**Product**
A pipe inspection camera crawler: a driven vehicle that carries a camera through large sewers at the end of a tether.

**Who needs it**
- Outfitters of sewer inspection vans, who add their own reel and control desk.
- Their crews survey wet, silted pipes that nobody may enter.

**Use**
- Pipes of 1000 to 1200 mm bore, with the camera on the pipe's axis.
- The same powered machine must also serve 200 mm pipes. Large-pipe equipment may come off, using hand tools. Small-pipe wheels are sold separately.
- Drives over debris 100 mm high and turns on the spot.
- Travels at 10 m/min or more.
- Looks all round a joint without unwinding, and at least 120° away from straight ahead.
- Shows the tether while reversing.

**Limits**
- Lowered through 800 x 800 mm hatches: at most 750 long and 760 wide without the tether, and 700 high with the camera up.
- At most 35 kg, for two people.
- Crews will pick it up by the top. That must do no damage.

**Interfaces**
- Tether: 300 m long, 6.5 mm thick, six conductors (two each of 0.75, 0.34 and 0.14 mm²), strength 4.4 kN, drag about 95 N at full length.
- Supply: 110 V DC, 155 W at the reel. CAN and video share the tether.
- Cameras plug in by a keyed stem, 16 mm in diameter and 38 long, with ten contacts.
- Extra lamp of 1.5 kg that rises with the camera, on four M4 screws, 22 x 39 mm apart.

**Safety and environment**
- Outdoor and wet, IP68.
- With the power gone, the reel must be able to pull it out.
- A snagged tether must not tip it over.
- A 512 Hz locator must find it from the street.

**Making**
- 120 a year.
- The maker is a small precision machining shop. Dedicated tooling must stay small and simple, and fitters assemble by hand.

## Design

**What the pipe asks**

I take 26 kg as the working mass, so 255 N rests on the wheels. The tether drags 95 N. Turning on the spot is harder, because four tyres scrub sideways. With 325 mm of wheelbase, 492 of track, 156 of tyre radius and friction 0.8, each side needs 0.8 × 255 × 0.1625 / 0.492 × 0.156 = 10.5 N m.

The wide-set tyres ride up a round wall. That raises the crawler by about 100 mm in a 1000 pipe and 80 in a 1200 pipe. The camera's axis must therefore reach from about 400 to 520 mm above the tyres' lowest line.

**One tractor for two pipe sizes**

A single large machine can't enter a 200 mm pipe. I make a narrow sealed tractor with three axles a side, and a carriage that bolts beneath it for large pipes. On small wheels the tractor is about 144 wide and 103 high.

Large wheels can't go straight onto its end axles. These are 190 apart, and a tyre that clears debris is 312 across. Four drop cases carry the drive 135 mm outward and down at 60°. This gives the 325 wheelbase and a machine 637 long. Laid flat, the same cases would make it 190 + 270 + 312 = 772 long, which is over the limit.

The wheels are bought 30 cm polyurethane balloons at 0.17 bar, which spread the load on silt. Cases and wheel adapters clear the floor by about 115 mm.

**Getting torque down the drop cases**

One gear pair over 135 mm at 4.2:1 would need a wheel gear of 109 mm radius, leaving 46 mm of ground clearance. I use a slim train of module 1 instead: 15 teeth, three idlers of 32, then 63. The gears are hardened 42CrMo4 and the pinion shaft is hardened 420.

Each side has one 30 W brushless gearmotor giving 3.5 N m. After 4.2:1 and about 15% of losses, 12.5 N m reaches the wheels, against the 10.5 needed. Pull is 2 × 12.5 / 0.156 = 160 N. At 13 rpm the crawler covers 12.7 m/min.

A mitre pair turns the drive onto an end axle. Its pinion has two bearings of its own, so the gearhead passes only torque. Axle gears and idlers of 38 teeth, module 1.25, link the three axles of a side.

**Coming home without power, and not tipping**

An electromagnetic clutch sits between each mitre gear and its axle. Without current it opens, and the reel can tow the crawler. The price is that nothing brakes the wheels then: on a slope below the reel the tether holds the machine, but above it the machine can roll back, so the gears' drag must be measured.

The tether pulls 275 mm above the floor. With the weight near the middle, the front wheels lift at 255 × 0.1625 / 0.275, about 150 N, or 165 N with the weight 15 mm further forward. At their peak the drives pull about 210 N. A gravity sensor therefore puts both motor bridges to sleep by a line of its own, the clutches open, and the crawler settles. The model still does this at 15° of pitch; it must become 22°.

A limit of 15° would be too early for debris: with both front wheels 100 mm up, the crawler pitches by asin(100 / 325) = 17.9°. At 22° the drives still stop in time with the lift up and the lamp on. The weight then lies an estimated 150 mm ahead of the rear wheels' centres and 115 above them, so with the clutches open it goes over at atan(150 / 115), about 52°. The wheels turn at 13 rpm, or 78°/s, so 0.1 s for the clutches to open adds about 8°.

This leaves less reserve against tipping than 15° would. At 17.9°, with the lift up and the lamp on, the weight holds the front down with 255 × (0.150 cos 17.9° - 0.115 sin 17.9°) = 27 N m, and the tether's full drag lifts it with 95 × 0.264 = 25. Crews must therefore fold the lift before such debris, which raises the 27 to about 34; an interlock is still missing.

**Raising the camera and keeping it level**

A single-stage mast on the lid starts 322 mm above the floor. With 120 of stroke and 25 of head below the socket, its lowest camera axis would be 467, too high for the 1000 pipe. A parallelogram with 217 mm arms folds over the tractor. It carries the axis from 375 to 560 and keeps the head level.

Camera and lamp, 3 kg together, ask for 3 × 9.81 × 0.217 = 6.4 N m. The head and arms add to this. Two 100 N gas springs give back about 5 N m when folded. The motor's 1.5 N m, through a 28:1 worm at about 45% efficiency, gives 19 N m; I rate the lift at 12.

The worm's lead angle is 4.8°, so the lift should stay up without power. Picking the crawler up by its head puts 255 × 0.217 = 55 N m on the fixed pivot shaft. Each 9 mm square end, 14.8 long, takes half, at 3 × 27,500 / (81 × 14.8) = 69 MPa of surface pressure. Twist governs: 27,500 / (0.208 × 9³) = 181 MPa, against a shear yield of about 290 for quenched and tempered 420 stainless. The worm's thrust is then 55 / 0.021 = 2.6 kN, while its bearings are meant for 1.

**Seeing right round a joint**

Two limited swings would have to unwind partway round a joint. I choose endless roll about the pipe's axis and ±135° of tilt. A six-way slip ring feeds the rolling part, and the tilt's wires pass through a hollow trunnion.

Both axes use a flat 0.1 N m gearmotor. Roll gets 0.1 × 80/15 = 0.53 N m, and tilt about 0.3 after losses. A kilogram 10 mm off the axis needs only 0.1; seal drag must be measured. Slip clutches let go at 0.8 and 0.5 N m, so a knock spares the gearboxes.

**Power through 300 metres of copper**

The supply pair has 14 ohms. At 1.4 A it loses 20 V, so 90 V arrive. Sending 36 V directly would need 3.2 A and lose 45 V, more than was sent. An isolated converter on the belly cover makes the 36 V and uses the cover as its heat sink. CAN runs at 50 kbit/s on the 0.34 mm² pair.

The lift's cable is clipped to a rail and to the rear arm, with 186 mm free between them so that it folds in a wide loop.

**Keeping water out**

The tractor is filled to 1 bar and the camera is to get 0.5, where the model still has 1, and pressure sensors report a leak. The covers of the tractor and drop cases and the camera's cheeks sit metal to metal over O-rings, so their screw load doesn't depend on rubber. The camera's bezel and some of the lift's covers sit on cut rubber gaskets. On the tractor's lid that bar pushes with about 1 kN, shared by twelve M3 screws. The camera socket leaves no room for screws at the lid's front end, so a pad stiffens it.

The camera gets less because its cheeks have no screw at the nose. At 1 bar they would part there by 0.19 mm, and their O-rings might keep only 12% of squeeze at the worst sizes. At 0.5 bar they part by an estimated 0.13, as the rubber pushes too. The thinnest cord in the deepest groove then keeps (1.92 - 1.50 - 0.13) / 1.92 = 15%. Water outside only presses the cheeks shut.

The locating coil sits under a plastic dome, since the metal housing would screen it. A sealed rear camera watches the tether.

**Making 120 a year**

Housings are milled from 6061 aluminium and anodised, with pocket corners that ordinary cutters reach. Most shafts, pins and caps are turned stainless. Gears are hobbed. Rails, front arms and the cradle plate are laser-cut stainless. Of the parts made to drawing, only the small wheels' rubber tyre is moulded, in a simple mould. Motors, clutches, worm wheel, couplings, gas springs, bearings, seals, slip ring and zoom block are bought.

**Assembly and changeover**

The clutches enter the body from below, and the axles and gears from the sides, which the side covers then close. The motors follow from below, then the boards, the belly cover and the lid. Drop cases are dowelled to two beams. Each beam slides sideways into slots in the cradle plate as its jaw couplings engage, and three screws hold it. The lift and camera plug in with the 16 x 38 stem and lock with one screw each; two M4 screws also hold the lift at its rear.

For small pipes the carriage and lift come off, the camera plugs into the tractor, and small wheels replace the couplings on the end axles.

**Check against the brief**

- Camera on the axis, 1000 to 1200 mm: met, 375 to 560 against about 400 to 520.
- 200 mm pipes: met by size, 177 across corners; four more small wheels are needed. Pulling 95 N there takes 12 kg on the wheels at friction 0.8, so the tractor must be weighed, and ballasted if lighter.
- Size: met, 637 long, 686 wide over the valves, about 610 high at full lift with the camera turned to its worst angle.
- Mass: 26 kg estimated, perhaps 3 more; to be weighed.
- Debris: met between the wheels, 115 mm clear. Where both front wheels must climb it, the lift is folded first, and the 17.9° of pitch needs the 22° limit, which isn't in the model yet. Climbing it with a wheel is to be tested.
- Tether drag and speed: met by calculation, 160 N and 12.7 m/min.
- Turning on the spot: met by calculation on a flat floor at friction 0.8, which needs 10.5 of 12.5 N m, or 11.7 at 29 kg; to be tested in a round pipe. Friction 1.1 needs the 16.5 N m peak.
- View: met in angle, endless roll and 135° of tilt. The front tyres stand beside the camera and hide the wall low on both sides when it looks square to the pipe, so a joint must be viewed while it is still ahead of them.
- Reversing view: met by the rear camera.
- Lamp: met, 1.5 kg on the given screws.
- Lifting by the top: pivot shaft met under steady load, 181 MPa against 290; the worm drive to be recalculated for 2.6 kN, and the whole lift to be tested.
- Towing and tipping: provided for, to be tested.
- IP68 and locating: to be tested.
- Camera stem: met, keyed, 16 x 38, ten contacts with six wired.
- Tether strength: plug and hinge still to be calculated for 4.4 kN.
- Supply: 110 V × 1.4 A = 154 W of 155 with 3.2 A at 36 V. Missed with both drives at their 1.27 A limit and the 12 V rails full, which takes 3.6 A; the control board must cap the sum.

Some weak spots remain. Only 13 mm separates the tyres on each side, so overfilled tyres can touch; their pump needs a relief valve. The balloons displace roughly 40 litres, so the crawler floats once water reaches a little above the wheel centres, and loses grip before that; the deepest water is to be agreed with the buyer. The middle wheels turn idly in the air. A camera filled to the tractor's 1 bar by mistake may keep only an estimated 12% of squeeze on its cheeks' O-rings at the worst sizes, so its filling hose needs a 0.5 bar regulator.

design.py (build123d, millimetres) builds the pieces and their assembly, and ends with product, the parts list, where each made piece names the folder of its shop programs. Its other words: bodies: what moves as one, the first standing still; joins: how the copies of a body hold; joints: a tree, each at 0 in the pose drawn; stops: copies that meet at the end of a range; loops: pins that close a linkage; couples: gears, screws, belts and cables; rolls: how it runs on the floor; order: each copy with the way it comes from, and how far; show: about six seconds of the product at work; along: threaded on before the wire is fixed; yearly: how many are made in a year; spec: the ratings, loads, sizes and flows of such a product; drives: what moves each axis; tools: tool points with their payload; harnesses: wires and cables with their ends, holds and runs, cut to length; tolerances: datums, sizes and fits that matter, by piece. Part 1 of 5:

FILE: design.py
"""Pipe inspection camera crawler: six-wheel tractor, large-pipe carriage on balloon wheels, parallelogram lift, roll and tilt camera."""
from functools import cache
from math import acos, atan2, cos, degrees, hypot, pi, radians, sin, sqrt, tan

from build123d import *


# Standard parts
PITCH = {2: 0.4, 2.5: 0.45, 3: 0.5, 4: 0.7, 5: 0.8, 6: 1, 8: 1.25, 9: 0.5, 10: 1.5, 14: 0.5, 24: 1.5}  # M9, M14 and M24 are fine threads
CLEAR = {2: 2.4, 2.5: 2.9, 3: 3.4, 4: 4.5, 5: 5.5, 6: 6.6, 8: 9}
CAP_HEAD = {2: (3.8, 1.5), 2.5: (4.5, 2), 3: (5.5, 2.5), 4: (7, 3), 5: (8.5, 4), 6: (10, 5)}  # ISO 4762: head, key
BUTTON_HEAD = {2.5: (4.7, 1.4), 3: (5.7, 1.65), 4: (7.6, 2.2), 5: (9.5, 2.75), 6: (10.5, 3.3)}  # ISO 7380: head, height
SMALL_KEY = {2: 1.3, 2.5: 1.5, 3: 2, 4: 2.5, 5: 3, 6: 4}
BEARINGS = {"MR85": (5, 6.2, 8, 2), "MR95": (5, 6.6, 9, 2.5), "688": (8, 10.6, 16, 5), "6700": (10, 11.8, 15, 3), "6800": (10, 12.9, 19, 5), "6801": (12, 14.9, 21, 5),
            "608": (8, 12.5, 22, 7), "6002": (15, 20.4, 32, 9), "6804": (20, 23.8, 32, 7), "7900": (10, 13.5, 22, 6), "RB2008": (20, 27, 36, 8)}  # bore, inner ring, outside, width
PRESS, BIG_PRESS, SEAT, RUN = 0.03, 0.07, 0.02, 0.04  # interference of pins, of sleeves from 30 up and of outer rings; running play
GASKET_SHEET, GASKET = 1, 0.8  # nitrile of 40 Shore A, as cut and as squeezed
CORD, GROOVE_W, GROOVE_DEPTH, GROOVE_OFF = 1.5, 2, 1.15, 1.9  # O-rings of covers that sit metal to metal, and their groove's middle beside the opening
THICK_CORD, THICK_W, THICK_DEPTH, THICK_OFF = 2, 2.6, 1.45, 2.2  # the same for lid and cheeks, which have long spans between their screws
SEAL_W = 6  # shaft seals to DIN 3760

# Wheels and carriage; sizes along an axle count from the robot's middle plane
TYRE_R, TYRE_HALF, TYRE_WALL, TYRE_FULLNESS, WHEEL_Y, VALVE_R, VALVE_ANGLE = 156, 90, 2.5, 3.1, 246, 95, 145
RIM_R, RIM_HALF, BARREL_R, DISH_HALF, HUB_BOLT_R, HUB_BORE = 68, 93, 63, 72, 34, 36
HUB_SLEEVE_D, HUB_SLEEVE_WALL, HUB_PILOT, ADAPTER_FLANGE = 8, 1.2, 20, 8
AXLE_PITCH, DROP, DROP_SLOPE = 95, 135, 60
AXLE_Z = TYRE_R + DROP * sin(radians(DROP_SLOPE))
CASE_HALF, CASE_SHOULDER, CASE_NOSE_R, CASE_IN, CASE_SEAM, CASE_ROOF, CASE_OUT = 39, 24, 30, 100, 109, 120.5, 127
CASE_SCREWS = [(t, n) for t in (-20, 28, DROP - 28, DROP + 20) for n in (-35, 35)]
CASE_DOWELS = [(8, 30), (DROP - 42, -30)]
CASE_MOUNT_N, CASE_MOUNT_T, CASE_PIN_T = 27, (42, 76), (34, 67)
DROP_MODULE, DROP_PINION, DROP_IDLER, DROP_WHEEL, DROP_GEAR_Y, OUTPUT_HUB_Y = 1, 15, 32, 63, (110.5, 119.5), 105  # 4.2 to 1
SHIFT = 0.3  # of the profile, outward on pinions of 15 teeth and inward on their wheels
DROP_IDLERS = [(DROP_MODULE * (DROP_PINION / 2 + SHIFT + (k + 0.5) * DROP_IDLER), 0) for k in range(3)]
FLANGE_R, FLANGE_SCREW_R, FLANGE_SPIGOT, INPUT_R, INPUT_SCREW_R, INPUT_SPIGOT = 28.5, 24, 38, 25, 19.5, 26
CAP_Y, CAP_BEARING_Y, OUT_BEARING_Y, OUT_SEAL_Y, INPUT_Y, INPUT_BEARING_Y = 78, 82, 121, 129, 95.5, 104
ADAPTER_Y, ADAPTER_END, COUPLING_Y, COUPLING_LENGTH, COUPLING_R = 136, 180, 56.5, 38, 16
CRADLE_TOP, CRADLE_T, BEAM_IN, BEAM_WEB, BEAM_FLANGE, BEAM_LOW, BEAM_ARCH = -33, 5, 38, 88, -56, -88, -70
CRADLE_SCREWS, CRADLE_BOLT, CRADLE_PINS = [(-60, 68), (60, 68)], (0, 82), [(-52, -45), (52, -45)]
WELL_X, WELL_Y = 32, (47.5, 70.5)  # the middle wheels dip through the cradle
TRACTOR_DOWELS, BEAM_DOWELS = [(-121.5, 0), (121.5, 0)], [(-88, 66), (88, 66)]  # they bring the drop cases in line with the axles
BEAM_SLOT, BEAM_SLOT_FREE, BEAM_SLOT_END = 5.04, 5.4, 80  # a beam's dowels slide into one close and one free slot as its couplings engage
TRACTOR_SCREWS = [(x, y) for x, _ in TRACTOR_DOWELS for y in (-20, 20)]

# Tractor, about its middle axle
BODY_X, BODY_Y, BODY_LOW, BODY_TOP, COVER_T = 126, 43, -30, 45, 3
HUMP_END, HUMP_Y, BAR_X, BAR_Z, BAR_SCREWS = -84, 27, (97.5, 109.5), (49, 59), [(103.5, -23), (103.5, 23)]
BAY_X, BAY_Y, DECK, TRAY_X, TRAY_Y = 115.5, 27.5, (15, 18), (-78, 86.5), 31  # motor bay, deck and board tray
GEAR_FLOOR, GEAR_ROOM_R, SIDE_MODULE, SIDE_TEETH, SIDE_GEAR_Y = 34.5, 25.8, 1.25, 38, (35.5, 42.5)
AXLES, SIDE_IDLERS = [(k * AXLE_PITCH, 0) for k in (-1, 0, 1)], [(k * AXLE_PITCH / 2, 0) for k in (-1, 1)]
SIDE_OUT, BOSS_OUT, AXLE_END = BODY_Y + 3.5, 55, COUPLING_Y + 12
SIDE_SCREWS = [(x, z) for x in (-119, -71, -24, 24, 71, 119) for z in (-25, 26)]
SIDE_DOWELS = [(-121, 18), (121, -17.5)]
BELLY_SCREWS = [(x, y) for x in (-112, -71, -24, 24, 71, 112) for y in (-33.3, 33.3)]
BRICK_X, BRICK_SIZE = 12, (57.9, 36.8, 12.7)  # the tether's converter is a quarter brick
BRICK_SCREWS = [(BRICK_X + x, y) for x in (-23.6, 23.6) for y in (-13.1, 13.1)]
LID_X, LID_Y, LID_SCREWS = (-83, 96.5), 41, [(x, y) for x in (-78, -33, 7, 47, 87) for y in (-37, 37)]
LID_END_SCREWS, LID_PAD = [(92.5, -12), (92.5, 12)], 2.5
LID_T, LID_FIELD_Y, LID_RIB_X, LID_RIB_Y, LID_RIB_H = 3.8, 33, (21, 84), (8, 19.5), 2.5
LID_TOP, SONDE_X, SONDE_R, SONDE_H = BODY_TOP + LID_T, -56, 24, 6.5
MOTOR_Y, MOTOR_FACE, MOTOR_SCREW_R, BRACKET_X, PINION_BEARING_X = -13.5, -60, 10, (-80, -65), (-80, -71.5)  # the right side's drive; the left is turned half round
BRACKET_SCREWS, PLATE_SCREWS, PLATE_DOWELS = [(-71.5, -23.5), (-71.5, 8)], [(1.5, 10.5), (8, -15.5), (-22.5, -15.5)], [(8, -3), (MOTOR_Y, -16.5)]
CLUTCH_EARS, MITRE_MODULE, MITRE_TEETH, MITRE_BACK = [(17, 0), (0, -17)], 1.25, 20, 20
AXLE_BEARING_Y, AXLE_GAP, COIL_Y, COIL_GAP, ROTOR_END = GEAR_FLOOR - 5, 0.6, 16, 0.4, BAY_Y - 0.3  # the gap parts a drive axle from the other side's axle
BUSH_STOP_Y, ARMATURE_END = 1.3 - BAY_Y, 10.5  # a drive axle's shoulder keeps its bush in the wall; the clutch's armature has running play
BOARD_Z, BOARD_T, DECK_SLOTS, TETHER_ROOF = 21, 1.6, [(-55, 15), (36, -15)], 35
CONTROL_AT, CONTROL_SIZE, CONTROL_HOLES = -9.5, (78, 58), [(x, y) for x in (-33, 33) for y in (-19, 19)]
POWER_AT, POWER_SIZE, POWER_HOLES = 63.5, (42, 58), [(x, y) for x in (-16, 12) for y in (-19, 18)]
VALVE_AT, REAR_CAMERA_Z = (-47, 39), 32
SONDE_SPIGOT, SONDE_L, SONDE_D, SONDE_ROOF = 38, 32, 7, 4.5
SMALL_R, SMALL_HUB_R, SMALL_Y, SMALL_HUB_Y, SMALL_GROOVES = 43, 23.5, (50.5, 68), (COUPLING_Y, AXLE_END), 20
KEYS = {"gear": (4, 8, 12, 38.8), "wheel": (4, 8, 12, COUPLING_Y + 6), "clutch": (3, 12, 10, 17), "pinion": (4, 8, 12, COUPLING_Y + COUPLING_LENGTH - 6),
        "output": (6, 14, 20, 113), "adapter": (5, 20, 15, 152), "lift": (5, 22, 16, 0)}  # DIN 6885 A: width, length, shaft, place along it

# Tether hinge and plug
SWIVEL_AT, SWIVEL_HALF, SWIVEL_R, SWIVEL_RANGE, EAR_Y, PORT_T = (179, 2), 9, 11, 90, (9.1, 21), 2.7
TAIL_X, TAIL_Y, TAIL_Z, TAIL_PORT = 152, (15.5, 38), (-11, 15), (139, 2)
EAR_WAY_Y, HINGE_SCREWS = 15.5, [(0, -5.3), (0, 5.3)]
PIN_THREAD, PIN_GRIP, PIN_JOURNAL, PIN_HEAD, PIN_KEY = 9, 3.3, 4.5, 0.8, 5  # the hollow pins unscrew, to renew bushes and seals
SHELL_FLOOR, SHELL_END, PLUG_ROOM, PLUG_END, TETHER_D = 17, 23, 50, 107, 6.5
PLUG_KEY_R, SLEEVE_GRIP = 9, 20
PLUG_NECK, PLUG_FLATS = (70, 85), 11
SLEEVE_D, SLEEVE_PATH, SLEEVE_OUT = 13, [(PLUG_END, 0, 0), (150, -4, -18), (204, 6, -62), (270, 22, -120), (345, 40, -180), (425, 68, -235)], (0.85, 0.3, -0.45)

# Camera socket and stem (16 x 38, keyed, ten contacts), along the axis from the socket's face
STEM_D, STEM_L, SOCKET_Z, SOCKET_TOP, SLEEVE_L, KEY_PIN_R = 16, 38, 30, 27, 50, 11
KEY_PIN_IN, KEY_PIN_OUT, SLEEVE_FLANGE, CLOCK_PIN_X = 3.5, 6.5, 9, 7.5  # the key enters 2.8 before the contacts meet
CLOCK_PIN_D = 2.5
CLOCK_PIN_HOLE = CLOCK_PIN_D - SEAT  # the pin passes the sealed wall, and is tight at all its sizes
BALL_X, BALL_R, BALL_D, LOCK_X, LOCK_PLATE_T = 14, 9, 4, 21, 2
GROOVE_R, GROOVE_RAMP, RING_END, RING_TRAVEL = 2.5, 35, 32, 2.1  # the balls are free after 1.8 of the ring's travel
LOCK_SCREWS = [(x, y) for x in (-10.5, 10.5) for y in (-16, 16)]
LOCK_THREAD, LOCK_THREAD_Z, LOCK_SHANK_Z, LOCK_SPARE = 8, (14, 18.3), 20.6, 0.9  # the lock screw can go 0.9 past the place where the balls are tight
BALL_LIP_R, BALL_LIP_D = 8.2, 3.8  # keeps the balls in while no stem is there

# Lift; the arms are drawn folded, about their lower pivots
LIFT_ANGLE, LIFT_RANGE = 61, 66  # from folded: as it stands, and as far as it goes
FRONT_PIVOT, REAR_PIVOT, ARM_TIP, ARM_KINK, ARM_W, ARM_Y = (88, 61), (146, 75), (-216, 21), -31, 16, (32, 37)
RAIL_Y, RAIL_FRONT, RAIL_TOP, RAIL_SCREW, RAIL_MOUNT, CLIP_AT = (38, 41), -153, 69, (-145, 48.5), (103.5, 54.5), (29, 57)
SPRING_LOW, SPRING_HIGH, SPRING_Y, STUD_L = (124, 59), (-90, 35), 29, 12.1
RAIL_NOSE_R, RAIL_BEVEL, RAIL_BEVEL_X = 12, 2.2, (-85, -8)
PIVOT_D, PIVOT_SQUARE, RAIL_HUB_Y, RAIL_HUB_FLAT = KEYS["lift"][2], 9, 26, 6.8
BLOCK_X, BLOCK_Z, PLUG_PLATE_X, BLOCK_PORTS, GLAND_AT = (-157, -134 - GASKET), (-5, 71), (-134, -131), [(-145, -15), (-145, 15)], (-20, 63)
BLOCK_SCREWS = [(y, z) for y in (-33.8, 33.8) for z in (22, 63)]
REAR_HALF, REAR_Z, REAR_FLOOR, REAR_POCKET, REAR_LID, FOOT_X, NOSE_R = 20, (6, 42), 10, (-193, -32), -199, 25.5, 15
ARM_LID_T, ARM_LID_END, ARM_LID_STEP, ARM_LID_SCREWS = 2.5, -28, -115, [(x, y) for x in (-194, -138, -80, -38) for y in (-17.3, 17.3)]
FOOT_TOP, ARM_CHANNEL, NOSE_SEAT_Y = REAR_Z[1] + GASKET + ARM_LID_T, (-174, -112), REAR_HALF - 0.9
FOOT_SCREWS, CONE_SEATS, CONE_Y = [(y, z) for y in (-15.5, 15.5) for z in (28, 39)], {"left": 35, "right": 48}, 12  # the wheel goes in from the right
WORM_MODULE, WORM_D, WORM_TEETH, WORM_HALF, WHEEL_HALF = 1.5, 18, 28, 12, 7
WORM_SHOULDER, WORM_PIN_X, SPACER_SEAT, LIFT_MOTOR_SCREW_R = 15, -23, 1.5, 8.25
WORM_SHIM_T, WORM_CLIP_T, WORM_CLIP_GROOVE = 0.5, 1, (23, 1.1)  # ring and groove to DIN 472
WORM_CLIP_X = -WORM_SHOULDER - BEARINGS["7900"][3] - WORM_SHIM_T - WORM_CLIP_T
WORM_Z, WORM_LEAD = (WORM_D + WORM_MODULE * WORM_TEETH) / 2, pi * WORM_MODULE
LIFT_BOARD_AT, LIFT_BOARD_SIZE, LIFT_BOARD_HOLES = (-147, 0, 14), (62, 28), [(-27, 0), (27, 0)]
ELBOW_X, ELBOW_WAY, ELBOW_SCREWS, ARM_CLIP_AT, LIFT_CABLE_D = (-197, -175), -187, [(-181, -6.5), (-181, 6.5)], (-95, 10), 4.5

# Lift head, about the middle of its socket's face
HEAD_L, HEAD_Y, HEAD_LOW, HEAD_PIVOT, HEAD_SLOT, HEAD_CHAMFER = 95, 31, -25, (21.5, -20), (63, 15), 5
HEAD_REAR_PIVOT = (HEAD_PIVOT[0] + REAR_PIVOT[0] - FRONT_PIVOT[0], HEAD_PIVOT[1] + REAR_PIVOT[1] - FRONT_PIVOT[1])
HEAD_COVER_X, HEAD_COVER_T, HEAD_COVER_SCREWS, HEAD_ROOM_X = 32, 2.5, [(36.5, 16.5), (86, 16.5), (36.5, -20)], 55.5
LAMP_CAP_X, LAMP_CAP_R, LAMP_CAP_SCREWS, LAMP_SOCKET_X = 68, 26.5, [(0, -22.5), (0, 22.5)], 76
LAMP_SCREWS, LAMP_DOWELS = [(LAMP_CAP_X + x, y) for x in (-11, 11) for y in (-19.5, 19.5)], [(LAMP_CAP_X + 2, y) for y in (-15, 15)]  # the lamp's flange under the cap
BUFFER_X, BUFFER_H = 7, 6

# Camera, in the head's frame
FORK_REAR, FORK_Y, FORK_CROWN, FORK_EDGE, FORK_KINK, FORK_NOSE_R, GAP_Y, TILT_X = -21, 32, 36, 31, -64, 24, 26.5, -107
NECK_X, ROLL_BEARING_X, RING_SCREW_R, BROW_X, GAP_X, ROOM_X, ROOM_Z, ROOM_WALL = -9, -19, 22, -67, -60, (-57.5, -25), 26.5, 3
CHEEK_ROOF, CHEEK_OUT, PAD_OUT, CAP_X, CAP_R, PORT_AT = 36.3, 39, 40.5, -75, 19, (-51, 17)
CHEEK_SCREWS, CHEEK_REAR_SCREW, CHEEK_BOSS = [(FORK_KINK, -26), (FORK_KINK, 26)], (-37, -9), (-50.5, -3)
ROLL_MODULE, ROLL_TEETH, ROLL_PINION, ROLL_ANGLE = 0.4, 80, 15, -36
TILT_MODULE, TILT_TEETH, SMALL_IDLER, TILT_PINION, TILT_ANGLE = 0.5, 64, 25, 18, -19
ROLL_GEAR_X, TILT_GEAR_Y, ROLL_MOTOR_X, TILT_MOTOR_Y, SMALL_MOTOR_SCREW_R = (-29.9, -26.4), (32.6, 35.6), -34, 24.5, 11
ROLL_PLATE_T, CAGE_D, CAGE_BEARING_X, CAGE_WINDOW_X, ROLL_PINION_X, CAGE_END, PINION_TIP_D = 3, 10, (-32.4, -30.4), -30.7, (-30.1, -26.7), (-26.5, -25.3), 2.5
PINION_SHANK, TILT_BEARINGS_Y, TILT_SPIGOT, SMALL_SHAFT_L = 5, (27, 29.5), 12, 6.5
SEAL_LIP, CAP_SEAT_Y = 0.7, PAD_OUT - 2.5  # the lip is the outer wall of a tilt seal's groove
SEAL_LEAD = (0.3, 0.9)  # the cone that leads a trunnion's journal into its O-ring
ROLL_DISH_X, TILT_FLANGE_Y, SHIM_T = -22, 34.6, 0.5
DISC_SPRINGS = {"roll": (27.7, 17.3, 0.4, 0.2, 4), "tilt": (16, 8.2, 0.4, 0.15, 2)}  # of the slip clutches: outside, bore, thickness, cone as fitted, number
ROLL_MOTOR_AT = tuple(ROLL_MODULE * (ROLL_TEETH + ROLL_PINION) / 2 * f(radians(ROLL_ANGLE)) for f in (cos, sin))
SMALL_IDLER_AT, TILT_MOTOR_AT = [(CAP_X + TILT_MODULE * n / 2 * cos(radians(TILT_ANGLE)), TILT_MODULE * n / 2 * sin(radians(TILT_ANGLE)))
                                 for n in (TILT_TEETH + SMALL_IDLER, TILT_TEETH + 2 * SMALL_IDLER + TILT_PINION)]
CHASSIS_SCREWS, CAMERA_BOARD_AT, CAMERA_BOARD_SIZE, CAMERA_BOARD_HOLES = [(-15, 11.5), (16, 11.5)], (-40.7, 2.5, 17.2), (30, 47), [(-11.5, -20), (5.5, 19.5)]
OPTICS_HALF, OPTICS_CHAMFER, OPTICS_R, OPTICS_ROOM_Y, BEZEL_X, BEZEL_WALL, TILT_RANGE = 26, 9, 45, 17.5, (-40, -18), -35, 135
LAMPS, LASERS, BEZEL_SCREWS = [(y, z) for y in (-14.5, 14.5) for z in (-14.5, 14.5)], [(0, -19.5), (0, 19.5)], [(-21.5, 0), (21.5, 0)]
LED_SCREWS, ZOOM_SCREWS, TRUNNION_D = [(-15.5, 5.5), (15.5, 5.5)], [(-4, 0), (22, 0)], 9
STOP_R, CAMERA_VALVE_AT, CAMERA_VALVE_Z = 10.3, (-40, 0), -31.5  # the tilt's stop pin and the fill valve

# Pin order of the plugs
BUS = ["CANH", "CANL", "CAM+", "CAM-"]
PINS = {"tether": ["TETHER", "RETURN", "LINE_H", "LINE_L", "VID+", "VID-"], "converter in": ["+110V", "RETURN"], "converter out": ["+36V", "GND"],
        "link": ["+36V", "+36V", "+36V", "GND", "GND", *BUS, "RELAY", "GND", "+12V", "+12V"],
        "socket": ["+12V", "GND", *BUS], "head": ["HEAD", "GND", *BUS, "LAMP+", "LAMP"], "rear camera": ["REAR", "GND", "REAR_VID"],
        "clutch": ["+12VA", "CLUTCH"], "sonde": ["+12VA", "SONDE"], "laser": ["+12V", "LASER"], "zoom": ["+12V", "GND", "ZOOM", "CAM+", "CAM-"],
        "optics": ["+12V", "GND", "ZOOM", "CAM+", "CAM-", "LED+", "LED-", "LASER"],
        **{f"{side} motor": [f"{s}_U", f"{s}_V", f"{s}_W", "+3V3", "GND", f"{s}_H1", f"{s}_H2", f"{s}_H3"] for side, s in (("right", "R"), ("left", "L"))},
        **{f"{s.lower()} motor": [f"{s}_1", f"{s}_2", "+3V3", "GND", f"{s}_A", f"{s}_B"] for s in ("LIFT", "ROLL", "TILT")}}

X, Y, Z = Vector(1, 0, 0), Vector(0, 1, 0), Vector(0, 0, 1)
CUT, KEEP = Mode.SUBTRACT, Mode.INTERSECT


# ---------------------------------------------------------------- places, sketches and features

def polar(r, angle, about=(0, 0)):
    return about[0] + r * cos(radians(angle)), about[1] + r * sin(radians(angle))


def ring(r, count=4, start=45, about=(0, 0)):
    return [polar(r, start + 360 * k / count, about) for k in range(count)]


def on(side, level, *points):
    """Places on the face that looks toward side ("+y"), their z out of it. Points are (y, z), (x, z) or (x, y)."""
    k = "xyz".index(side[1])
    out = (X, Y, Z)[k] * (1 if side[0] == "+" else -1)
    return [Plane((*p[:k], level, *p[k:]), Y if k == 0 else X, out).location for p in points or [(0, 0)]]


def rect(a0, a1, b0, b1, r=0):
    return outline((a0, b0, r), (a1, b0, r), (a1, b1, r), (a0, b1, r))


def outline(*corners):
    """A polygon; a third number rounds that corner."""
    area = sum(p[0] * q[1] - q[0] * p[1] for p, q in zip(corners, corners[1:] + corners[:1]))
    with BuildSketch(mode=Mode.PRIVATE) as s:
        Polygon(*[c[:2] for c in corners[::1 if area > 0 else -1]], align=None)
        for c in corners:
            if len(c) > 2 and c[2]:
                fillet(s.vertices().sort_by_distance((*c[:2], 0))[0], c[2])
    return s.sketch


def discs(r, *centres):
    with BuildSketch(mode=Mode.PRIVATE) as s:
        with Locations(*(centres or [(0, 0)])):
            Circle(r)
    return s.sketch


def merged(*shapes, less=(), within=None):
    with BuildSketch(mode=Mode.PRIVATE) as s:
        for shape in shapes:
            add(shape)
        for shape in less:
            add(shape, mode=CUT)
        if within:
            add(within, mode=KEEP)
    return s.sketch


def hexagon(across):
    return outline(*ring(across / sqrt(3), 6, 0))


def octagon(half, corner, r=0):
    a, b = half, half - corner
    return outline(*[(*p, r) for p in ((a, -b), (a, b), (b, a), (-b, a), (-a, b), (-a, -b), (-b, -a), (b, -a))])


def tangent(point, centre, r, hand):
    """Where a line from point touches the circle; hand picks one of the two."""
    dx, dy = point[0] - centre[0], point[1] - centre[1]
    return polar(r, degrees(atan2(dy, dx) + hand * acos(r / hypot(dx, dy))), centre)


def flank(module, teeth, backlash, shift=0.0):
    """Radius and half the tooth's angle at root, base, middle and tip of a 20 degree involute tooth."""
    pitch = module * teeth / 2
    base, root, tip = pitch * cos(radians(20)), pitch - (1.25 - shift) * module, pitch + (1 + shift) * module
    involute = lambda r: tan(acos(min(base / r, 1))) - acos(min(base / r, 1))
    half = lambda r: degrees(((pi / 2 + 2 * shift * tan(radians(20))) * module - backlash) / (2 * pitch) + involute(pitch) - involute(r))
    start = max(base, root)
    return [(r, half(r)) for r in (root, start, (start + tip) / 2, tip)]


def gear(module, teeth, shift=0.0):
    root, start, middle, tip = flank(module, teeth, backlash(module), shift)
    edges = []
    for k in range(teeth):
        at = lambda p, side, turn=360 * k / teeth: Vector(polar(p[0], turn + side * p[1]))
        for side in (-1, 1):
            edges.append(Edge.make_three_point_arc(at(start, side), at(middle, side), at(tip, side)))
            if start[0] > root[0]:
                edges.append(Edge.make_line(at(root, side), at(start, side)))
        edges += [Edge.make_line(at(tip, -1), at(tip, 1)), Edge.make_line(at(root, 1), at(root, -1, 360 * (k + 1) / teeth))]
    face = Face(Wire(edges))
    return face if face.normal_at().Z > 0 else -face


def backlash(module):
    return 0.08 * module


def slab(sketch, axis, start, end, mode=Mode.ADD):
    """Extrudes a sketch of (y, z), (x, z) or (x, y) along the remaining axis."""
    plane = {"x": Plane.YZ.offset(start), "y": Plane.XZ.offset(-start), "z": Plane.XY.offset(start)}[axis]
    extrude([plane * face for face in sketch.faces()], end - start, dir=(X, Y, Z)["xyz".index(axis)], mode=mode)


def spin(*profile, at=(Location(),), mode=Mode.ADD):
    """Revolves a profile of (radius, z) about the z of each place."""
    solid = revolve(Plane.XZ * outline(*profile), Axis.Z, mode=Mode.PRIVATE).solid()
    add([place * solid for place in at], mode=mode)


def stepped(start, steps, lead):
    """Half the section of diameters (d, to z) in a row, chamfered by lead at both ends (negative for a bore)."""
    points = []
    for d, end in steps:
        points += [(d / 2, start), (d / 2, end)]
        start = end
    (r0, z0), (r1, z1) = points[0], points[-1]
    if lead:
        points = [(r0 - lead, z0), (r0, z0 + abs(lead)), *points[1:-1], (r1, z1 - abs(lead)), (r1 - lead, z1)]
    return [(0, z0), *points, (0, z1)]


def shaft(start, *steps, lead=0.3, at=(Location(),)):
    spin(*stepped(start, steps, lead), at=at)


def hollow(start, *steps, lead=0.3):
    spin(*stepped(start, steps, -lead), mode=CUT)


def bore(at, *steps, lead=0.0):
    """Stepped holes (d, to depth) into the faces at these places, their mouths chamfered by lead."""
    points = [(r, -z) for r, z in stepped(0, steps, 0)]
    if lead:
        points[1:2] = [(points[1][0] + lead, 0), (points[1][0], -lead)]
    spin(*points, at=at, mode=CUT)


def tapped(at, d, depth):
    """Blind threads, with the tap drill's hole beyond them."""
    bore(at, (d, depth), (d - PITCH[d], depth + 2 * PITCH[d]))


def countersunk(at, d, depth):
    bore(at, (CLEAR[d], depth), lead=(2.24 * d - CLEAR[d]) / 2)


def key_place(which):
    width, length, d, z = KEYS[which]
    return Plane((d / 2 - 0.6 * width, 0, z), Z, X).location


def key_seat(which, turn=0):
    add(Rot(0, 0, turn) * key_place(which) * make_key(*KEYS[which][:2]), mode=CUT)


def keyway_depth(which):
    width, _, d, _ = KEYS[which]
    return d / 2 + 0.4 * width + 0.2


def keyway(which, start, end, turn=0):
    slab(Rot(0, 0, turn) * rect(0, keyway_depth(which), -KEYS[which][0] / 2, KEYS[which][0] / 2), "z", start, end, CUT)


def rim(part, axis, level):
    """The outer edges of the faces that lie square to the axis at that level."""
    k = "xyz".index(axis)
    faces = part.faces().filter_by((Axis.X, Axis.Y, Axis.Z)[k]).filter_by(lambda f: abs(tuple(f.center())[k] - level) < 1e-4)
    return [edge for face in faces for edge in face.outer_wire().edges()]


def flat_piece(sketch, thickness, *holes):
    with BuildPart() as p:
        slab(merged(sketch, less=holes), "z", 0, thickness)
    return p.part


def cord_path(opening, beside=GROOVE_OFF):
    """The line that an O-ring follows round an opening, its inside corners rounded."""
    return opening.face().outer_wire().offset_2d(beside + 5).offset_2d(-5)


def cord_groove(path, width=GROOVE_W):
    return Face(path.offset_2d(width / 2), [path.offset_2d(-width / 2)])


# ---------------------------------------------------------------- standard parts

@cache
def make_screw(standard, d, length):
    with BuildPart() as p:
        tip = min(0.12 * d, 0.6)
        shank = [(0, -length), (d / 2 - tip, -length), (d / 2, tip - length)]
        if standard == "ISO4762":
            (head, key), top = CAP_HEAD[d], d
            spin(*shank, (d / 2, 0), (head / 2, 0), (head / 2, 0.9 * d), (head / 2 - 0.08 * d, d), (0, d))
        elif standard == "ISO7380":
            (head, top), key = BUTTON_HEAD[d], SMALL_KEY[d]
            spin(*shank, (d / 2, 0), (head / 2, 0), (head / 2, 0.2 * top), (0.4 * head, 0.65 * top), (0.23 * head, top), (0, top))
        elif standard == "ISO10642":
            top, key = 0, SMALL_KEY[d]
            spin(*shank, (d / 2, -0.62 * d), (1.12 * d, 0), (0, 0))
        else:
            top, key = 0, d / 2 * (standard == "ISO4026")
            spin(*shank, (d / 2, 0), (0, 0))
        if standard == "ISO4017":
            slab(hexagon(13), "z", 0, 5.3)
        if key:
            slab(hexagon(key), "z", top - 0.42 * d, top, CUT)
    return p.part


@cache
def make_lock_nut():
    with BuildPart() as p:
        slab(hexagon(8), "z", 0, 4.7)
        spin((0, 4.7), (3.75, 4.7), (3.2, 6.2), (0, 6.2))
        hollow(0, (5, 6.2), lead=0)
    return p.part


@cache
def make_round(d, length, inside=0, lead=0.0):
    """Dowels, washers, glass discs and bearing rings."""
    with BuildPart() as p:
        shaft(0, (d, length), lead=lead)
        if inside:
            hollow(0, (inside, length), lead=0)
    return p.part


def make_inner_ring(size):
    d, between, _, width = BEARINGS[size]
    return make_round(between, width, d)


def make_outer_ring(size):
    _, between, d, width = BEARINGS[size]
    return make_round(d, width, between + 0.1, 0.3)


@cache
def make_o_ring(d, cord):
    with BuildPart() as p:
        Torus((d + cord) / 2, cord / 2)
    return p.part


def make_laid_ring(path, cord=CORD):
    """A large O-ring as it lies in its groove."""
    with BuildPart() as p:
        with BuildSketch(Plane(path @ 0, Z, path % 0)):
            Circle(cord / 2)
        sweep(path=path)
    return p.part


@cache
def make_lip_seal(d, outside):
    """The sprung lip looks toward z = 0, the dirt lip the other way, with grease between them."""
    with BuildPart() as p:
        r, big, web = d / 2, outside / 2, SEAL_W - 1.5
        spin((r, 1), (r + 0.7, 0.2), (r + 2.1, 0.2), (r + 2.1, 2), (r + 1.5, 2.6), (r + 1.5, web), (big - 1.2, web), (big - 1.2, 0), (big, 0),
             (big, SEAL_W), (r, SEAL_W), (r, SEAL_W - 0.5), (r + 0.6, web), (r + 0.6, 2.6), (r, 1.5))
    return p.part


@cache
def make_key(width, length):
    with BuildPart() as p:
        with BuildSketch():
            SlotOverall(length, width)
        extrude(amount=width)
    return p.part


@cache
def make_bush(d, length):
    """A flanged polymer bush to ISO 3547, its flange from z = 0 to 1."""
    with BuildPart() as p:
        shaft(0, ({8: 15, 16: 24}[d], 1), (d + 2, length), lead=0.2)
        hollow(0, (d, length), lead=0.2)
    return p.part


@cache
def make_ball():
    with BuildPart() as p:
        Sphere(BALL_D / 2)
    return p.part


def make_gearmotor(d, length, pilot, shaft_d, screws, thread):
    """The case of gearhead, motor and encoder, its mounting face at z = 0."""
    with BuildPart() as p:
        shaft(-length, (d - 1, -0.88 * length), (d, -0.47 * length), (d - 1, -0.45 * length), (d, 0), lead=d / 22)
        shaft(0, (pilot, 1.5), lead=0)
        bore(on("+z", 1.5), (shaft_d + 0.1, 7.5))
        bore(on("+z", 0, *screws), (thread, 6))
    return p.part


@cache
def make_motor_shaft(d, length, flat):
    with BuildPart() as p:
        shaft(-6, (d, length), lead=0.2)
        slab(rect(0.42 * d, d, -d, d), "z", length - flat, length, CUT)
    return p.part


@cache
def make_contact_insert(d, length, contacts, pins):
    """A connector's insulator from z = -length to 0, with pins or sockets on the face at z = 0."""
    with BuildPart() as p:
        shaft(-length, (d, 0))
        spots = ring(3.4, 8, 22.5) + [(-1.1, 0), (1.1, 0)] if contacts == 10 else ring(3.6, contacts, 0)
        if contacts == 10:  # its key lug, at the back of the pins' insert and at the face of the sockets'
            slab(rect(-1, 1, -6.3, -5), "z", *((-length - 1.5, -length) if pins else (-1.4, 0)))
        if pins:
            shaft(0, (1, 4), lead=0, at=on("+z", 0, *spots))
        else:
            bore(on("+z", 0, *spots), (1.05, 6))
    return p.part


def make_board(size, holes, hole):
    return flat_piece(rect(-size[0] / 2, size[0] / 2, -size[1] / 2, size[1] / 2, 2), BOARD_T, discs(hole / 2, *holes))


# ---------------------------------------------------------------- tractor

def gear_room():
    return merged(discs(GEAR_ROOM_R, *AXLES, *SIDE_IDLERS), rect(-AXLE_PITCH, AXLE_PITCH, -13, 13))


def motor_bay():
    return rect(-BAY_X, BAY_X, -BAY_Y, BAY_Y, 7.5)


def board_tray():
    return rect(*TRAY_X, -TRAY_Y, TRAY_Y, 7.5)


def lid_path():
    return cord_path(board_tray(), THICK_OFF)


def side_path():
    return cord_path(discs(GEAR_ROOM_R, *AXLES, *SIDE_IDLERS))


def belly_path():
    return cord_path(motor_bay())


def side_outline():
    return rect(1.5 - BODY_X, BODY_X - 1.5, BODY_LOW, 31, 5)


def lock_outline(play=0.0):
    return rect(-15 - play, 15 + play, -22 - play, 22 + play, 7.5 + play)


def socket_seat(face, height):
    """The bores for a camera socket in a face that looks along -x, and for its lock from above."""
    top = height + SOCKET_TOP
    bore(on("-x", face, (0, height)), (30, SLEEVE_FLANGE), (28, 26), (22, RING_END + RING_TRAVEL), (19, SLEEVE_L + 3), lead=0.4)
    slab(Pos(face + LOCK_X, 0) * lock_outline(0.2), "z", top - LOCK_PLATE_T, top, CUT)
    bore(on("+z", top - LOCK_PLATE_T, (face + LOCK_X, 0)), (12.4, 1.9), (10.2, SOCKET_TOP - LOCK_PLATE_T - LOCK_SHANK_Z + LOCK_SPARE), (LOCK_THREAD, 13))
    tapped(on("+z", top - LOCK_PLATE_T, *[(face + LOCK_X + x, y) for x, y in LOCK_SCREWS]), 2.5, 5)
    bore(on("+z", top - LOCK_PLATE_T, (face + CLOCK_PIN_X, 0)), (CLOCK_PIN_HOLE, 11))


@cache
def make_body():
    with BuildPart() as p:
        slab(rect(-BODY_X, BODY_X, -BODY_Y, BODY_Y), "z", BODY_LOW, BODY_TOP)
        chamfer(p.edges().filter_by(Axis.X).group_by(Axis.Z)[-1], 1)
        slab(rect(-BODY_X, HUMP_END, -HUMP_Y, HUMP_Y), "z", BODY_TOP, SOCKET_Z + SOCKET_TOP)
        chamfer(p.edges().filter_by(Axis.X).group_by(Axis.Z)[-1], 3)
        slab(rect(*BAR_X, -RAIL_Y[0], RAIL_Y[0]), "z", BODY_TOP, BAR_Z[0])
        tapped(on("+z", BAR_Z[0], *BAR_SCREWS), 4, 8)
        # Motor bay from below, board tray from above, wire ways through the deck
        slab(motor_bay(), "z", BODY_LOW, DECK[0], CUT)
        slab(cord_groove(belly_path()), "z", BODY_LOW, BODY_LOW + GROOVE_DEPTH, CUT)
        slab(board_tray(), "z", DECK[1], BODY_TOP, CUT)
        slab(cord_groove(lid_path(), THICK_W), "z", BODY_TOP - THICK_DEPTH, BODY_TOP, CUT)
        for x, y in DECK_SLOTS:
            slab(rect(x - 5.5, x + 5.5, y - 12, y + 12, 5.3), "z", *DECK, CUT)
        slab(rect(TRAY_X[1] - 7, BAY_X, 11, BAY_Y, 7.5), "z", DECK[0], TETHER_ROOF, CUT)
        posts = [(CONTROL_AT + x, y) for x, y in CONTROL_HOLES] + [(POWER_AT + x, y) for x, y in POWER_HOLES]
        slab(discs(2.75, *posts), "z", DECK[1], BOARD_Z)
        bore(on("+z", BOARD_Z, *posts), (2.5, BOARD_Z - DECK[0]))
        tapped(on("+z", BODY_TOP, *LID_SCREWS), 3, 7.8)
        tapped(on("+z", BODY_TOP, *LID_END_SCREWS), 3, 7)
        tapped(on("-z", BODY_LOW, *BELLY_SCREWS), 3, 6)
        tapped(on("-z", BODY_LOW, *TRACTOR_SCREWS), 4, 9)
        bore(on("-z", BODY_LOW, *TRACTOR_DOWELS), (4 - SEAT, 8), (3.8, 9))  # tight, as the dowels point down through open holes
        socket_seat(-BODY_X, SOCKET_Z)
        # Tail for the tether's hinge, with a guard on each side of the rear camera
        slab(outline((BODY_X, TAIL_Z[0]), (TAIL_X, TAIL_Z[0]), (TAIL_X, TAIL_Z[1]), (BODY_X + 6, 36), (BODY_X, 36)), "y", -TAIL_Y[1], TAIL_Y[1])
        slab(rect(-TAIL_Y[0], TAIL_Y[0], TAIL_Z[1], 60, 7.5), "x", BODY_X, TAIL_X, CUT)
        bore(on("+x", BODY_X, (0, REAR_CAMERA_Z)), (16, 22), (8.5, BODY_X - TRAY_X[1]))
        tapped(on("+x", TAIL_X, *[(y, SWIVEL_AT[1] + z) for y, z in HINGE_SCREWS]), 5, 11)
        for s, side in ((1, "+y"), (-1, "-y")):
            # Gear room with its bearing seats and idler pins
            slab(gear_room(), "y", s * GEAR_FLOOR, s * BODY_Y, CUT)
            slab(cord_groove(side_path()), "y", s * (BODY_Y - GROOVE_DEPTH), s * BODY_Y, CUT)
            wall = GEAR_FLOOR - BAY_Y
            bore(on(side, s * GEAR_FLOOR, (0, 0), (s * AXLE_PITCH, 0)), (19 - SEAT, 5), (16, 5.6), lead=0.3)
            bore(on(side, s * GEAR_FLOOR, (s * AXLE_PITCH, 0)), (10, wall))
            bore(on(side, s * GEAR_FLOOR, (-s * AXLE_PITCH, 0)), (19 - SEAT, 5), (16, wall), lead=0.3)
            bore(on(side, s * GEAR_FLOOR, *SIDE_IDLERS), (6, wall))
            countersunk(on(side, s * GEAR_FLOOR, *[(s * (x - AXLE_PITCH), z) for x, z in CLUTCH_EARS]), 3, wall)
            countersunk(on("+z", DECK[1], *[(s * x, s * y) for x, y in BRACKET_SCREWS]), 3, DECK[1] - DECK[0])
            tapped(on(side, s * BODY_Y, *SIDE_SCREWS), 3, 5.5)
            bore(on(side, s * BODY_Y, *[(s * x, z) for x, z in SIDE_DOWELS]), (3, 5), (2.8, 6))
            bore(on(side, s * BODY_Y, VALVE_AT), (5, BODY_Y - TRAY_Y))
            # Potting port of the tether's wires
            bore(on(side, s * TAIL_Y[1], TAIL_PORT), (14, 3), (14 - PITCH[14], 5), (4.6, TAIL_Y[1] - EAR_WAY_Y))
        bore(on("+x", TAIL_X, (EAR_WAY_Y, SWIVEL_AT[1])), (6, TAIL_X - BAY_X))
    return p.part


@cache
def make_side_cover():
    thick = SIDE_OUT - BODY_Y
    with BuildPart() as p:
        slab(side_outline(), "y", BODY_Y, SIDE_OUT)
        slab(merged(discs(21, AXLES[0], AXLES[2]), discs(15, AXLES[1])), "y", SIDE_OUT, BOSS_OUT)
        chamfer(rim(p, "y", BOSS_OUT), 1.5)
        bore(on("-y", BODY_Y, *AXLES), (21 - SEAT, 5), (17.5, 6), lead=0.3)
        bore(on("+y", BOSS_OUT, *AXLES), (22, SEAL_W), lead=0.5)
        countersunk(on("+y", SIDE_OUT, *SIDE_SCREWS), 3, thick)
        bore(on("+y", SIDE_OUT, *SIDE_DOWELS), (3.03, thick))
    return p.part


@cache
def make_belly_cover():
    """Also the heat sink of the converter that is screwed onto it."""
    with BuildPart() as p:
        slab(rect(-BODY_X, BODY_X, -38, 38, 5), "z", 0, COVER_T)
        countersunk(on("+z", COVER_T, *BELLY_SCREWS, *BRICK_SCREWS), 3, COVER_T)
        bore(on("+z", COVER_T, *TRACTOR_SCREWS), (CLEAR[4], COVER_T))
        bore(on("+z", COVER_T, *TRACTOR_DOWELS), (4.25, COVER_T))
    return p.part


@cache
def make_converter():
    (length, width, height), base = BRICK_SIZE, 2.5
    with BuildPart() as p:
        for inset, low, top in ((0, 0, base), (0.4, base, height)):
            slab(rect(BRICK_X - length / 2 + inset, BRICK_X + length / 2 - inset, inset - width / 2, width / 2 - inset, 2), "z", low, top)
        bore(on("-z", 0, *BRICK_SCREWS), (3, 7))
    return p.part


@cache
def make_lid():
    """Sits on the body metal to metal, over an O-ring. The socket's hump leaves no room for screws in front, so a pad under the lid stiffens that end."""
    with BuildPart() as p:
        slab(rect(*LID_X, -LID_Y, LID_Y, 4), "z", 0, COVER_T)
        slab(rect(*LID_X, -LID_FIELD_Y, LID_FIELD_Y), "z", COVER_T, LID_T)
        slab(rect(*LID_RIB_X, *LID_RIB_Y, 5.5), "z", LID_T, LID_T + LID_RIB_H)
        chamfer(rim(p, "z", LID_T + LID_RIB_H), 1.5)
        slab(rect(TRAY_X[0] + 0.3, SONDE_X + SONDE_R, 0.3 - TRAY_Y, TRAY_Y - 0.3, 7.5), "z", -LID_PAD, 0)
        countersunk(on("+z", COVER_T, *LID_SCREWS) + on("+z", LID_T, *LID_END_SCREWS), 3, LID_T)
        bore(on("+z", LID_T, (SONDE_X, 0)), (SONDE_SPIGOT + 0.3, LID_T + LID_PAD))
    return p.part


@cache
def make_sonde_cap():
    """The plastic dome that lets the locating coil's field out of the metal body."""
    with BuildPart() as p:
        shaft(-2.5, (SONDE_SPIGOT, 0), (2 * SONDE_R, SONDE_H), lead=0.8)
        slab(rect(-SONDE_L / 2 - 1, SONDE_L / 2 + 1, -SONDE_D / 2 - 0.1, SONDE_D / 2 + 0.1, 2.7), "z", -2.5, SONDE_ROOF, CUT)
        bore(on("+z", SONDE_H), (4, 0.5))
    return p.part


@cache
def make_sonde_coil():
    """A winding between two cheeks on a ferrite rod, which lies along the pipe as the locator expects."""
    with BuildPart() as p:
        slab(discs(2.5), "x", -SONDE_L / 2, SONDE_L / 2)
        slab(discs(SONDE_D / 2 - 0.1), "x", -12, 12)
        for s in (-1, 1):
            slab(rect(-SONDE_D / 2, SONDE_D / 2, -SONDE_D / 2, SONDE_D / 2), "x", s * 12, s * 14)
    return p.part


@cache
def make_axle(driven=False):
    with BuildPart() as p:
        inner = (-AXLE_BEARING_Y, (8 - RUN, BUSH_STOP_Y), (10 - RUN, ARMATURE_END)) if driven else (AXLE_BEARING_Y + AXLE_GAP,)  # a bush in the far wall takes the mitre gear's push
        shaft(*inner, (10, GEAR_FLOOR), (12.8, GEAR_FLOOR + 0.3), (14.5, SIDE_GEAR_Y[0]), (12, COUPLING_Y - 1.1), (11.5, COUPLING_Y), (12, AXLE_END))  # groove to DIN 471
        tapped(on("+z", AXLE_END), 5, 10.5)
        for which in ("gear", "wheel") + ("clutch",) * driven:
            key_seat(which)
    return p.part


def make_drive_axle():
    return make_axle(True)


@cache
def make_axle_gear():
    with BuildPart() as p:
        slab(gear(SIDE_MODULE, SIDE_TEETH), "z", *SIDE_GEAR_Y)
        shaft(SIDE_GEAR_Y[1], (14.6, BODY_Y - 0.1), lead=0)
        hollow(SIDE_GEAR_Y[0], (12, BODY_Y - 0.1))
        keyway("gear", SIDE_GEAR_Y[0], BODY_Y)
    return p.part


def make_idler(module, teeth, span, floor, size):
    *_, outside, width = BEARINGS[size]
    with BuildPart() as p:
        slab(gear(module, teeth), "z", *span)
        hollow(span[0], (outside - SEAT / 2, floor + 2 + width), (outside - 2.5, span[1]))
    return p.part


@cache
def make_side_idler():
    return make_idler(SIDE_MODULE, SIDE_TEETH, SIDE_GEAR_Y, GEAR_FLOOR, "688")


@cache
def make_idler_pin():
    with BuildPart() as p:
        shaft(-7, (6 + PRESS, 0), (10, 2), (8 + SEAT / 4, 7))
    return p.part


def bracket_outline():
    return rect(0.5 - BAY_Y, 13, -20, DECK[0], 1)


@cache
def make_motor_bracket():
    """Its two bearings take the mitre pinion's side load and thrust; the gearhead passes only torque."""
    front, back = BRACKET_X
    with BuildPart() as p:
        slab(bracket_outline(), "x", front, back)
        bore(on("-x", front, (MOTOR_Y, 0)), (21 - SEAT / 2, PINION_BEARING_X[1] + 5 - front), (18.5, back - front), lead=0.3)
        tapped(on("+x", back, *PLATE_SCREWS), 3, 6)
        bore(on("+x", back, *PLATE_DOWELS), (3, 4), (2.8, 5))
        tapped(on("+z", DECK[0], *BRACKET_SCREWS), 3, 6)
    return p.part


@cache
def make_pinion_spacer():
    return make_round(21 - RUN, PINION_BEARING_X[1] - PINION_BEARING_X[0] - 5, 18, 0.3)


@cache
def make_motor_plate():
    thick = MOTOR_FACE - BRACKET_X[1]
    with BuildPart() as p:
        slab(bracket_outline(), "x", BRACKET_X[1], MOTOR_FACE)
        bore(on("+x", MOTOR_FACE, (MOTOR_Y, 0)), (12, thick), lead=0.3)
        countersunk(on("-x", BRACKET_X[1], *ring(MOTOR_SCREW_R, about=(MOTOR_Y, 0))), 3, thick)
        countersunk(on("+x", MOTOR_FACE, *PLATE_SCREWS), 3, thick)
        bore(on("+x", MOTOR_FACE, *PLATE_DOWELS), (3.03, thick))
    return p.part


@cache
def make_mitre_gear(on_clutch):
    """One of a bought pair of straight mitre gears; the cones' apex is the origin."""
    r = MITRE_MODULE * MITRE_TEETH / 2
    cone, inner = r * sqrt(2), 0.72
    root, start, middle, tip = flank(MITRE_MODULE, MITRE_TEETH * sqrt(2), 0.2)
    heel = [polar(radius, side * angle) for side in (-1, 1) for radius, angle in ((root[0] - 0.3, root[1]), start, middle, tip)[::-side]]
    heel = [Vector(u / sqrt(2), v, 2 * r - u / sqrt(2)) for u, v in heel]
    foot = (root[0] / sqrt(2), 2 * r - root[0] / sqrt(2))
    tooth = Solid.make_loft([Wire.make_polygon([q * k for q in heel]) for k in (1, inner)], ruled=True)
    shoulder, end = AXLE_PITCH + PINION_BEARING_X[0], AXLE_PITCH + PINION_BEARING_X[1] + 5
    hub = [(10, 15), (10, MITRE_BACK)] if on_clutch else [(10.4, shoulder - 0.4), (7.25, shoulder - 0.4), (7.25, shoulder), (6, shoulder), (6, end - 0.3), (5.7, end)]
    with BuildPart() as p:
        spin((0, foot[1] * inner), (foot[0] * inner, foot[1] * inner), foot, *hub, (0, hub[-1][1]))
        with PolarLocations(0, MITRE_TEETH):
            add(tooth)
        if on_clutch:
            hollow(0, (10.1, 13), (14, MITRE_BACK), lead=0)
        else:
            slab(merged(discs(3 + SEAT / 2), less=[rect(2.52, 4, -4, 4)]), "z", 0, end, CUT)
    return p.part


@cache
def make_clutch_coil():
    with BuildPart() as p:
        ears = [(x, -z) for x, z in CLUTCH_EARS]
        shaft(COIL_Y, (26, BAY_Y))
        slab(merged(discs(3.5, *ears), rect(0, 17, -3.5, 3.5), rect(-3.5, 3.5, 0, 17), less=[discs(1.5, *ears)]), "z", BAY_Y - 5, BAY_Y)
        hollow(COIL_Y, (16.1, BAY_Y), lead=0)
    return p.part


@cache
def make_clutch_rotor():
    """Rotor and toothed armature, engaged; the armature's hub carries the mitre gear."""
    with BuildPart() as p:
        shaft(MOTOR_Y + 13, (14 + PRESS, MOTOR_Y + MITRE_BACK), (26, ARMATURE_END), (24, ARMATURE_END + 1), (26, COIL_Y - COIL_GAP), (16, ROTOR_END))
        hollow(MOTOR_Y + 13, (10, ROTOR_END))
        keyway("clutch", 9, BAY_Y)
    return p.part


@cache
def make_clutch_spacer():
    """Sets the mitre gears' mesh, and passes their 110 N of thrust from the rotor's hub to the bearing's inner ring."""
    return make_round(12.8, AXLE_BEARING_Y - ROTOR_END, 10.1)


@cache
def make_middle_wheel_hub():
    with BuildPart() as p:
        shaft(SMALL_HUB_Y[0], (2 * SMALL_HUB_R, SMALL_HUB_Y[1]))
        hollow(SMALL_HUB_Y[0], (12.02, SMALL_HUB_Y[1]))
        keyway("wheel", *SMALL_HUB_Y)
    return p.part

@cache
def make_middle_wheel_tyre():
    """Drawn about the middle of its hub."""
    inner, outer, root = [y - sum(SMALL_HUB_Y) / 2 for y in (*SMALL_Y, SMALL_HUB_Y[0] + 0.5)]
    tread = [(SMALL_R, inner), (SMALL_R - 0.3, inner + 5), (40, inner + 10.5), (35, outer - 2.5), (29, outer)]
    groove = outline((SMALL_R - 2.5, inner), (SMALL_R + 1, inner), (SMALL_R + 1, outer), (27, outer), (33.5, outer - 4.5), (38, inner + 9), (SMALL_R - 2.8, inner + 4.5))
    with BuildPart() as p:
        spin((SMALL_HUB_R, root), (31, root), (34, inner), *tread, (SMALL_HUB_R, outer))
        cutter = extrude(Plane.XZ * groove, 1.75, both=True, mode=Mode.PRIVATE)
        with PolarLocations(0, SMALL_GROOVES):
            add(cutter, mode=CUT)
    return p.part


@cache
def make_wheel_washer():
    with BuildPart() as p:
        shaft(0, (20, 3.5), lead=0.6)
        countersunk(on("+z", 3.5), 5, 3.5)
    return p.part


@cache
def make_fill_valve():
    with BuildPart() as p:
        shaft(-5, (5, 0), (11, 3), (9.5, 7), lead=0.5)
        slab(hexagon(3), "z", 5, 7, CUT)
    return p.part


@cache
def make_vent_cap():
    with BuildPart() as p:
        shaft(-4, (5, 0), (16, 2), lead=0.5)
    return p.part


@cache
def make_rear_camera():
    with BuildPart() as p:
        shaft(-21, (15.95, 0), (19, 2))
        bore(on("+z", 2), (7, 0.8))
        bore(on("+z", 2, *ring(6.2, 3, 90)), (3, 0.5))
    return p.part


# ---------------------------------------------------------------- tether hinge and plug

@cache
def make_hinge_fork():
    face = TAIL_X - SWIVEL_AT[0]
    with BuildPart() as p:
        slab(merged(rect(face, 0, -SWIVEL_R, SWIVEL_R), discs(SWIVEL_R)), "y", -EAR_Y[1], EAR_Y[1])
        slab(rect(-EAR_Y[0], EAR_Y[0], -20, 20), "x", -SWIVEL_R, 20, CUT)
        bore(on("+x", -SWIVEL_R, *HINGE_SCREWS), (9.2, 6), (CLEAR[5], -SWIVEL_R - face))
        for s, side in ((1, "+y"), (-1, "-y")):
            bore(on(side, s * EAR_Y[1]), (14, 3), (14 - PITCH[14], EAR_Y[1] - EAR_Y[0] - PIN_GRIP), (PIN_THREAD, EAR_Y[1] - EAR_Y[0]))
        bore(on("-x", face, (EAR_WAY_Y, 0)), (8.9, 1.15), (4.6, -face - 5))
    return p.part


@cache
def make_swivel():
    """The tether's socket. Its square heel rests on the fork while the plug lies flat, and its back while the plug stands upright."""
    neck = SWIVEL_R + 0.5
    with BuildPart() as p:
        shaft(neck, (29, neck + 1.5), (21.5, neck + 4.5), (24, SHELL_END), lead=0)
        chamfer(rim(p, "z", SHELL_END), 0.8)
        slab(outline((-SWIVEL_R, -SWIVEL_R, 1), (SWIVEL_R, -SWIVEL_R, SWIVEL_R + 1), (SWIVEL_R, neck), (-SWIVEL_R, neck)), "x", 0.1 - SWIVEL_HALF, SWIVEL_HALF - 0.1)
        bore(on("+x", SWIVEL_HALF) + on("-x", -SWIVEL_HALF), (18.8, 1), (10, SWIVEL_HALF))
        bore(on("+z", SHELL_END), (16, SHELL_END - SHELL_FLOOR), (13, SHELL_END - 6), (7, SHELL_END), lead=0.4)
        slab(rect(-1.1, 1.1, 5, PLUG_KEY_R + 1.2, 1), "z", SHELL_END - 4, SHELL_END, CUT)
    return p.part


@cache
def make_hollow_pin():
    """Its bore takes the wires, and the hexagon key that turns it."""
    end = PIN_GRIP + PIN_HEAD
    with BuildPart() as p:
        shaft(-PIN_JOURNAL, (8 - RUN, 0.1), (PIN_THREAD, PIN_GRIP - 0.9), (8.2, PIN_GRIP), (11, end), lead=0.2)
        hollow(-PIN_JOURNAL, (PIN_KEY - 0.1, end), lead=0.5)
        slab(hexagon(PIN_KEY), "z", -PIN_JOURNAL, end, CUT)
    return p.part


@cache
def make_port_plug():
    with BuildPart() as p:
        shaft(-PORT_T, (14, 0), lead=0)
        chamfer(rim(p, "z", -PORT_T), 0.4)
        slab(rect(-8, 8, -0.9, 0.9), "z", -0.8, 0, CUT)
    return p.part


@cache
def make_tether_plug():
    with BuildPart() as p:
        nose = SHELL_FLOOR + 1.15
        spin((0, nose), (7.6, nose), (7.97, nose + 0.4), (7.97, SHELL_END), (11.1, SHELL_END), (11.1, SHELL_END + 3), (10, SHELL_END + 3),
             (10, 54), (7, 68), (7, PLUG_END - 0.5), (6.5, PLUG_END), (0, PLUG_END))
        hollow(nose, (13, PLUG_ROOM), (7, PLUG_END - SLEEVE_GRIP), (10.1, PLUG_END))  # the aramid strands are potted in the room ahead of the step
        spin((0, PLUG_END - SLEEVE_GRIP), (5.05, PLUG_END - SLEEVE_GRIP), (0, PLUG_END - SLEEVE_GRIP - 5.05 * tan(radians(20))), mode=CUT)
        spin((8.85, SHELL_END + 3.5), (11, SHELL_END + 3.5), (11, SHELL_END + 5.5), (8.85, SHELL_END + 5.5), mode=CUT)
        bore(on("-z", SHELL_END, (0, PLUG_KEY_R)), (2, 2.5))
        slab(merged(rect(-8, 8, -8, 8), less=[rect(-PLUG_FLATS / 2, PLUG_FLATS / 2, -9, 9)]), "z", *PLUG_NECK, CUT)
    return p.part


@cache
def make_tether_sleeve():
    """The armoured end of the tether, its peeled braid potted in the plug."""
    with BuildPart() as p:
        with BuildLine() as path:
            Spline(*SLEEVE_PATH, tangents=(X, Vector(SLEEVE_OUT).normalized()))
        with BuildSketch(Plane.YZ.offset(PLUG_END)):
            Circle(SLEEVE_D / 2)
            Circle(TETHER_D / 2 + 0.25, mode=CUT)
        sweep(path=path.line)
        slab(merged(discs(5), less=[discs(TETHER_D / 2 + 0.25)]), "x", PLUG_END - SLEEVE_GRIP + 1, PLUG_END)
    return p.part


@cache
def make_plug_nut():
    with BuildPart() as p:
        shaft(SHELL_END - 9.5, (30, SHELL_END + 6), lead=1)
        hollow(SHELL_END - 9.5, (24, SHELL_END - 1), (24.5, SHELL_END + 3), (20.2, SHELL_END + 6), lead=0)
        bore(on("-z", SHELL_END + 3), (20.2, 1), lead=0.3)  # leads it over the O-ring
        slab(discs(5, *ring(19, 8, 22.5)), "z", 0, SHELL_END + 6, CUT)
    return p.part


# ---------------------------------------------------------------- camera socket with its ball lock

@cache
def make_socket_sleeve():
    with BuildPart() as p:
        shaft(0, (30 + BIG_PRESS, SLEEVE_FLANGE), (20, BALL_X + 2.9), (19 - RUN, SLEEVE_L))
        hollow(0, (STEM_D, STEM_L + 0.3), (13, STEM_L + 10.3), (9.5, SLEEVE_L), lead=0.5)
        slab(rect(-1.05, 1.05, 3, 7, 0.8), "z", STEM_L + 10.3, SLEEVE_L, CUT)
        slab(rect(-(CLOCK_PIN_D + RUN) / 2, (CLOCK_PIN_D + RUN) / 2, CLOCK_PIN_X - 1.5, SLEEVE_FLANGE + 2, 1), "y", 12.7, 16, CUT)
        bore([Rot(0, 0, a) * on("+x", 11, (0, BALL_X))[0] for a in (90, 210, 330)], (BALL_D + 0.1, 11 - BALL_LIP_R), (BALL_LIP_D, 4))
        bore(on("-z", 0, (0, -KEY_PIN_R)), (2.6, KEY_PIN_OUT + 0.5), lead=0.3)
    return p.part
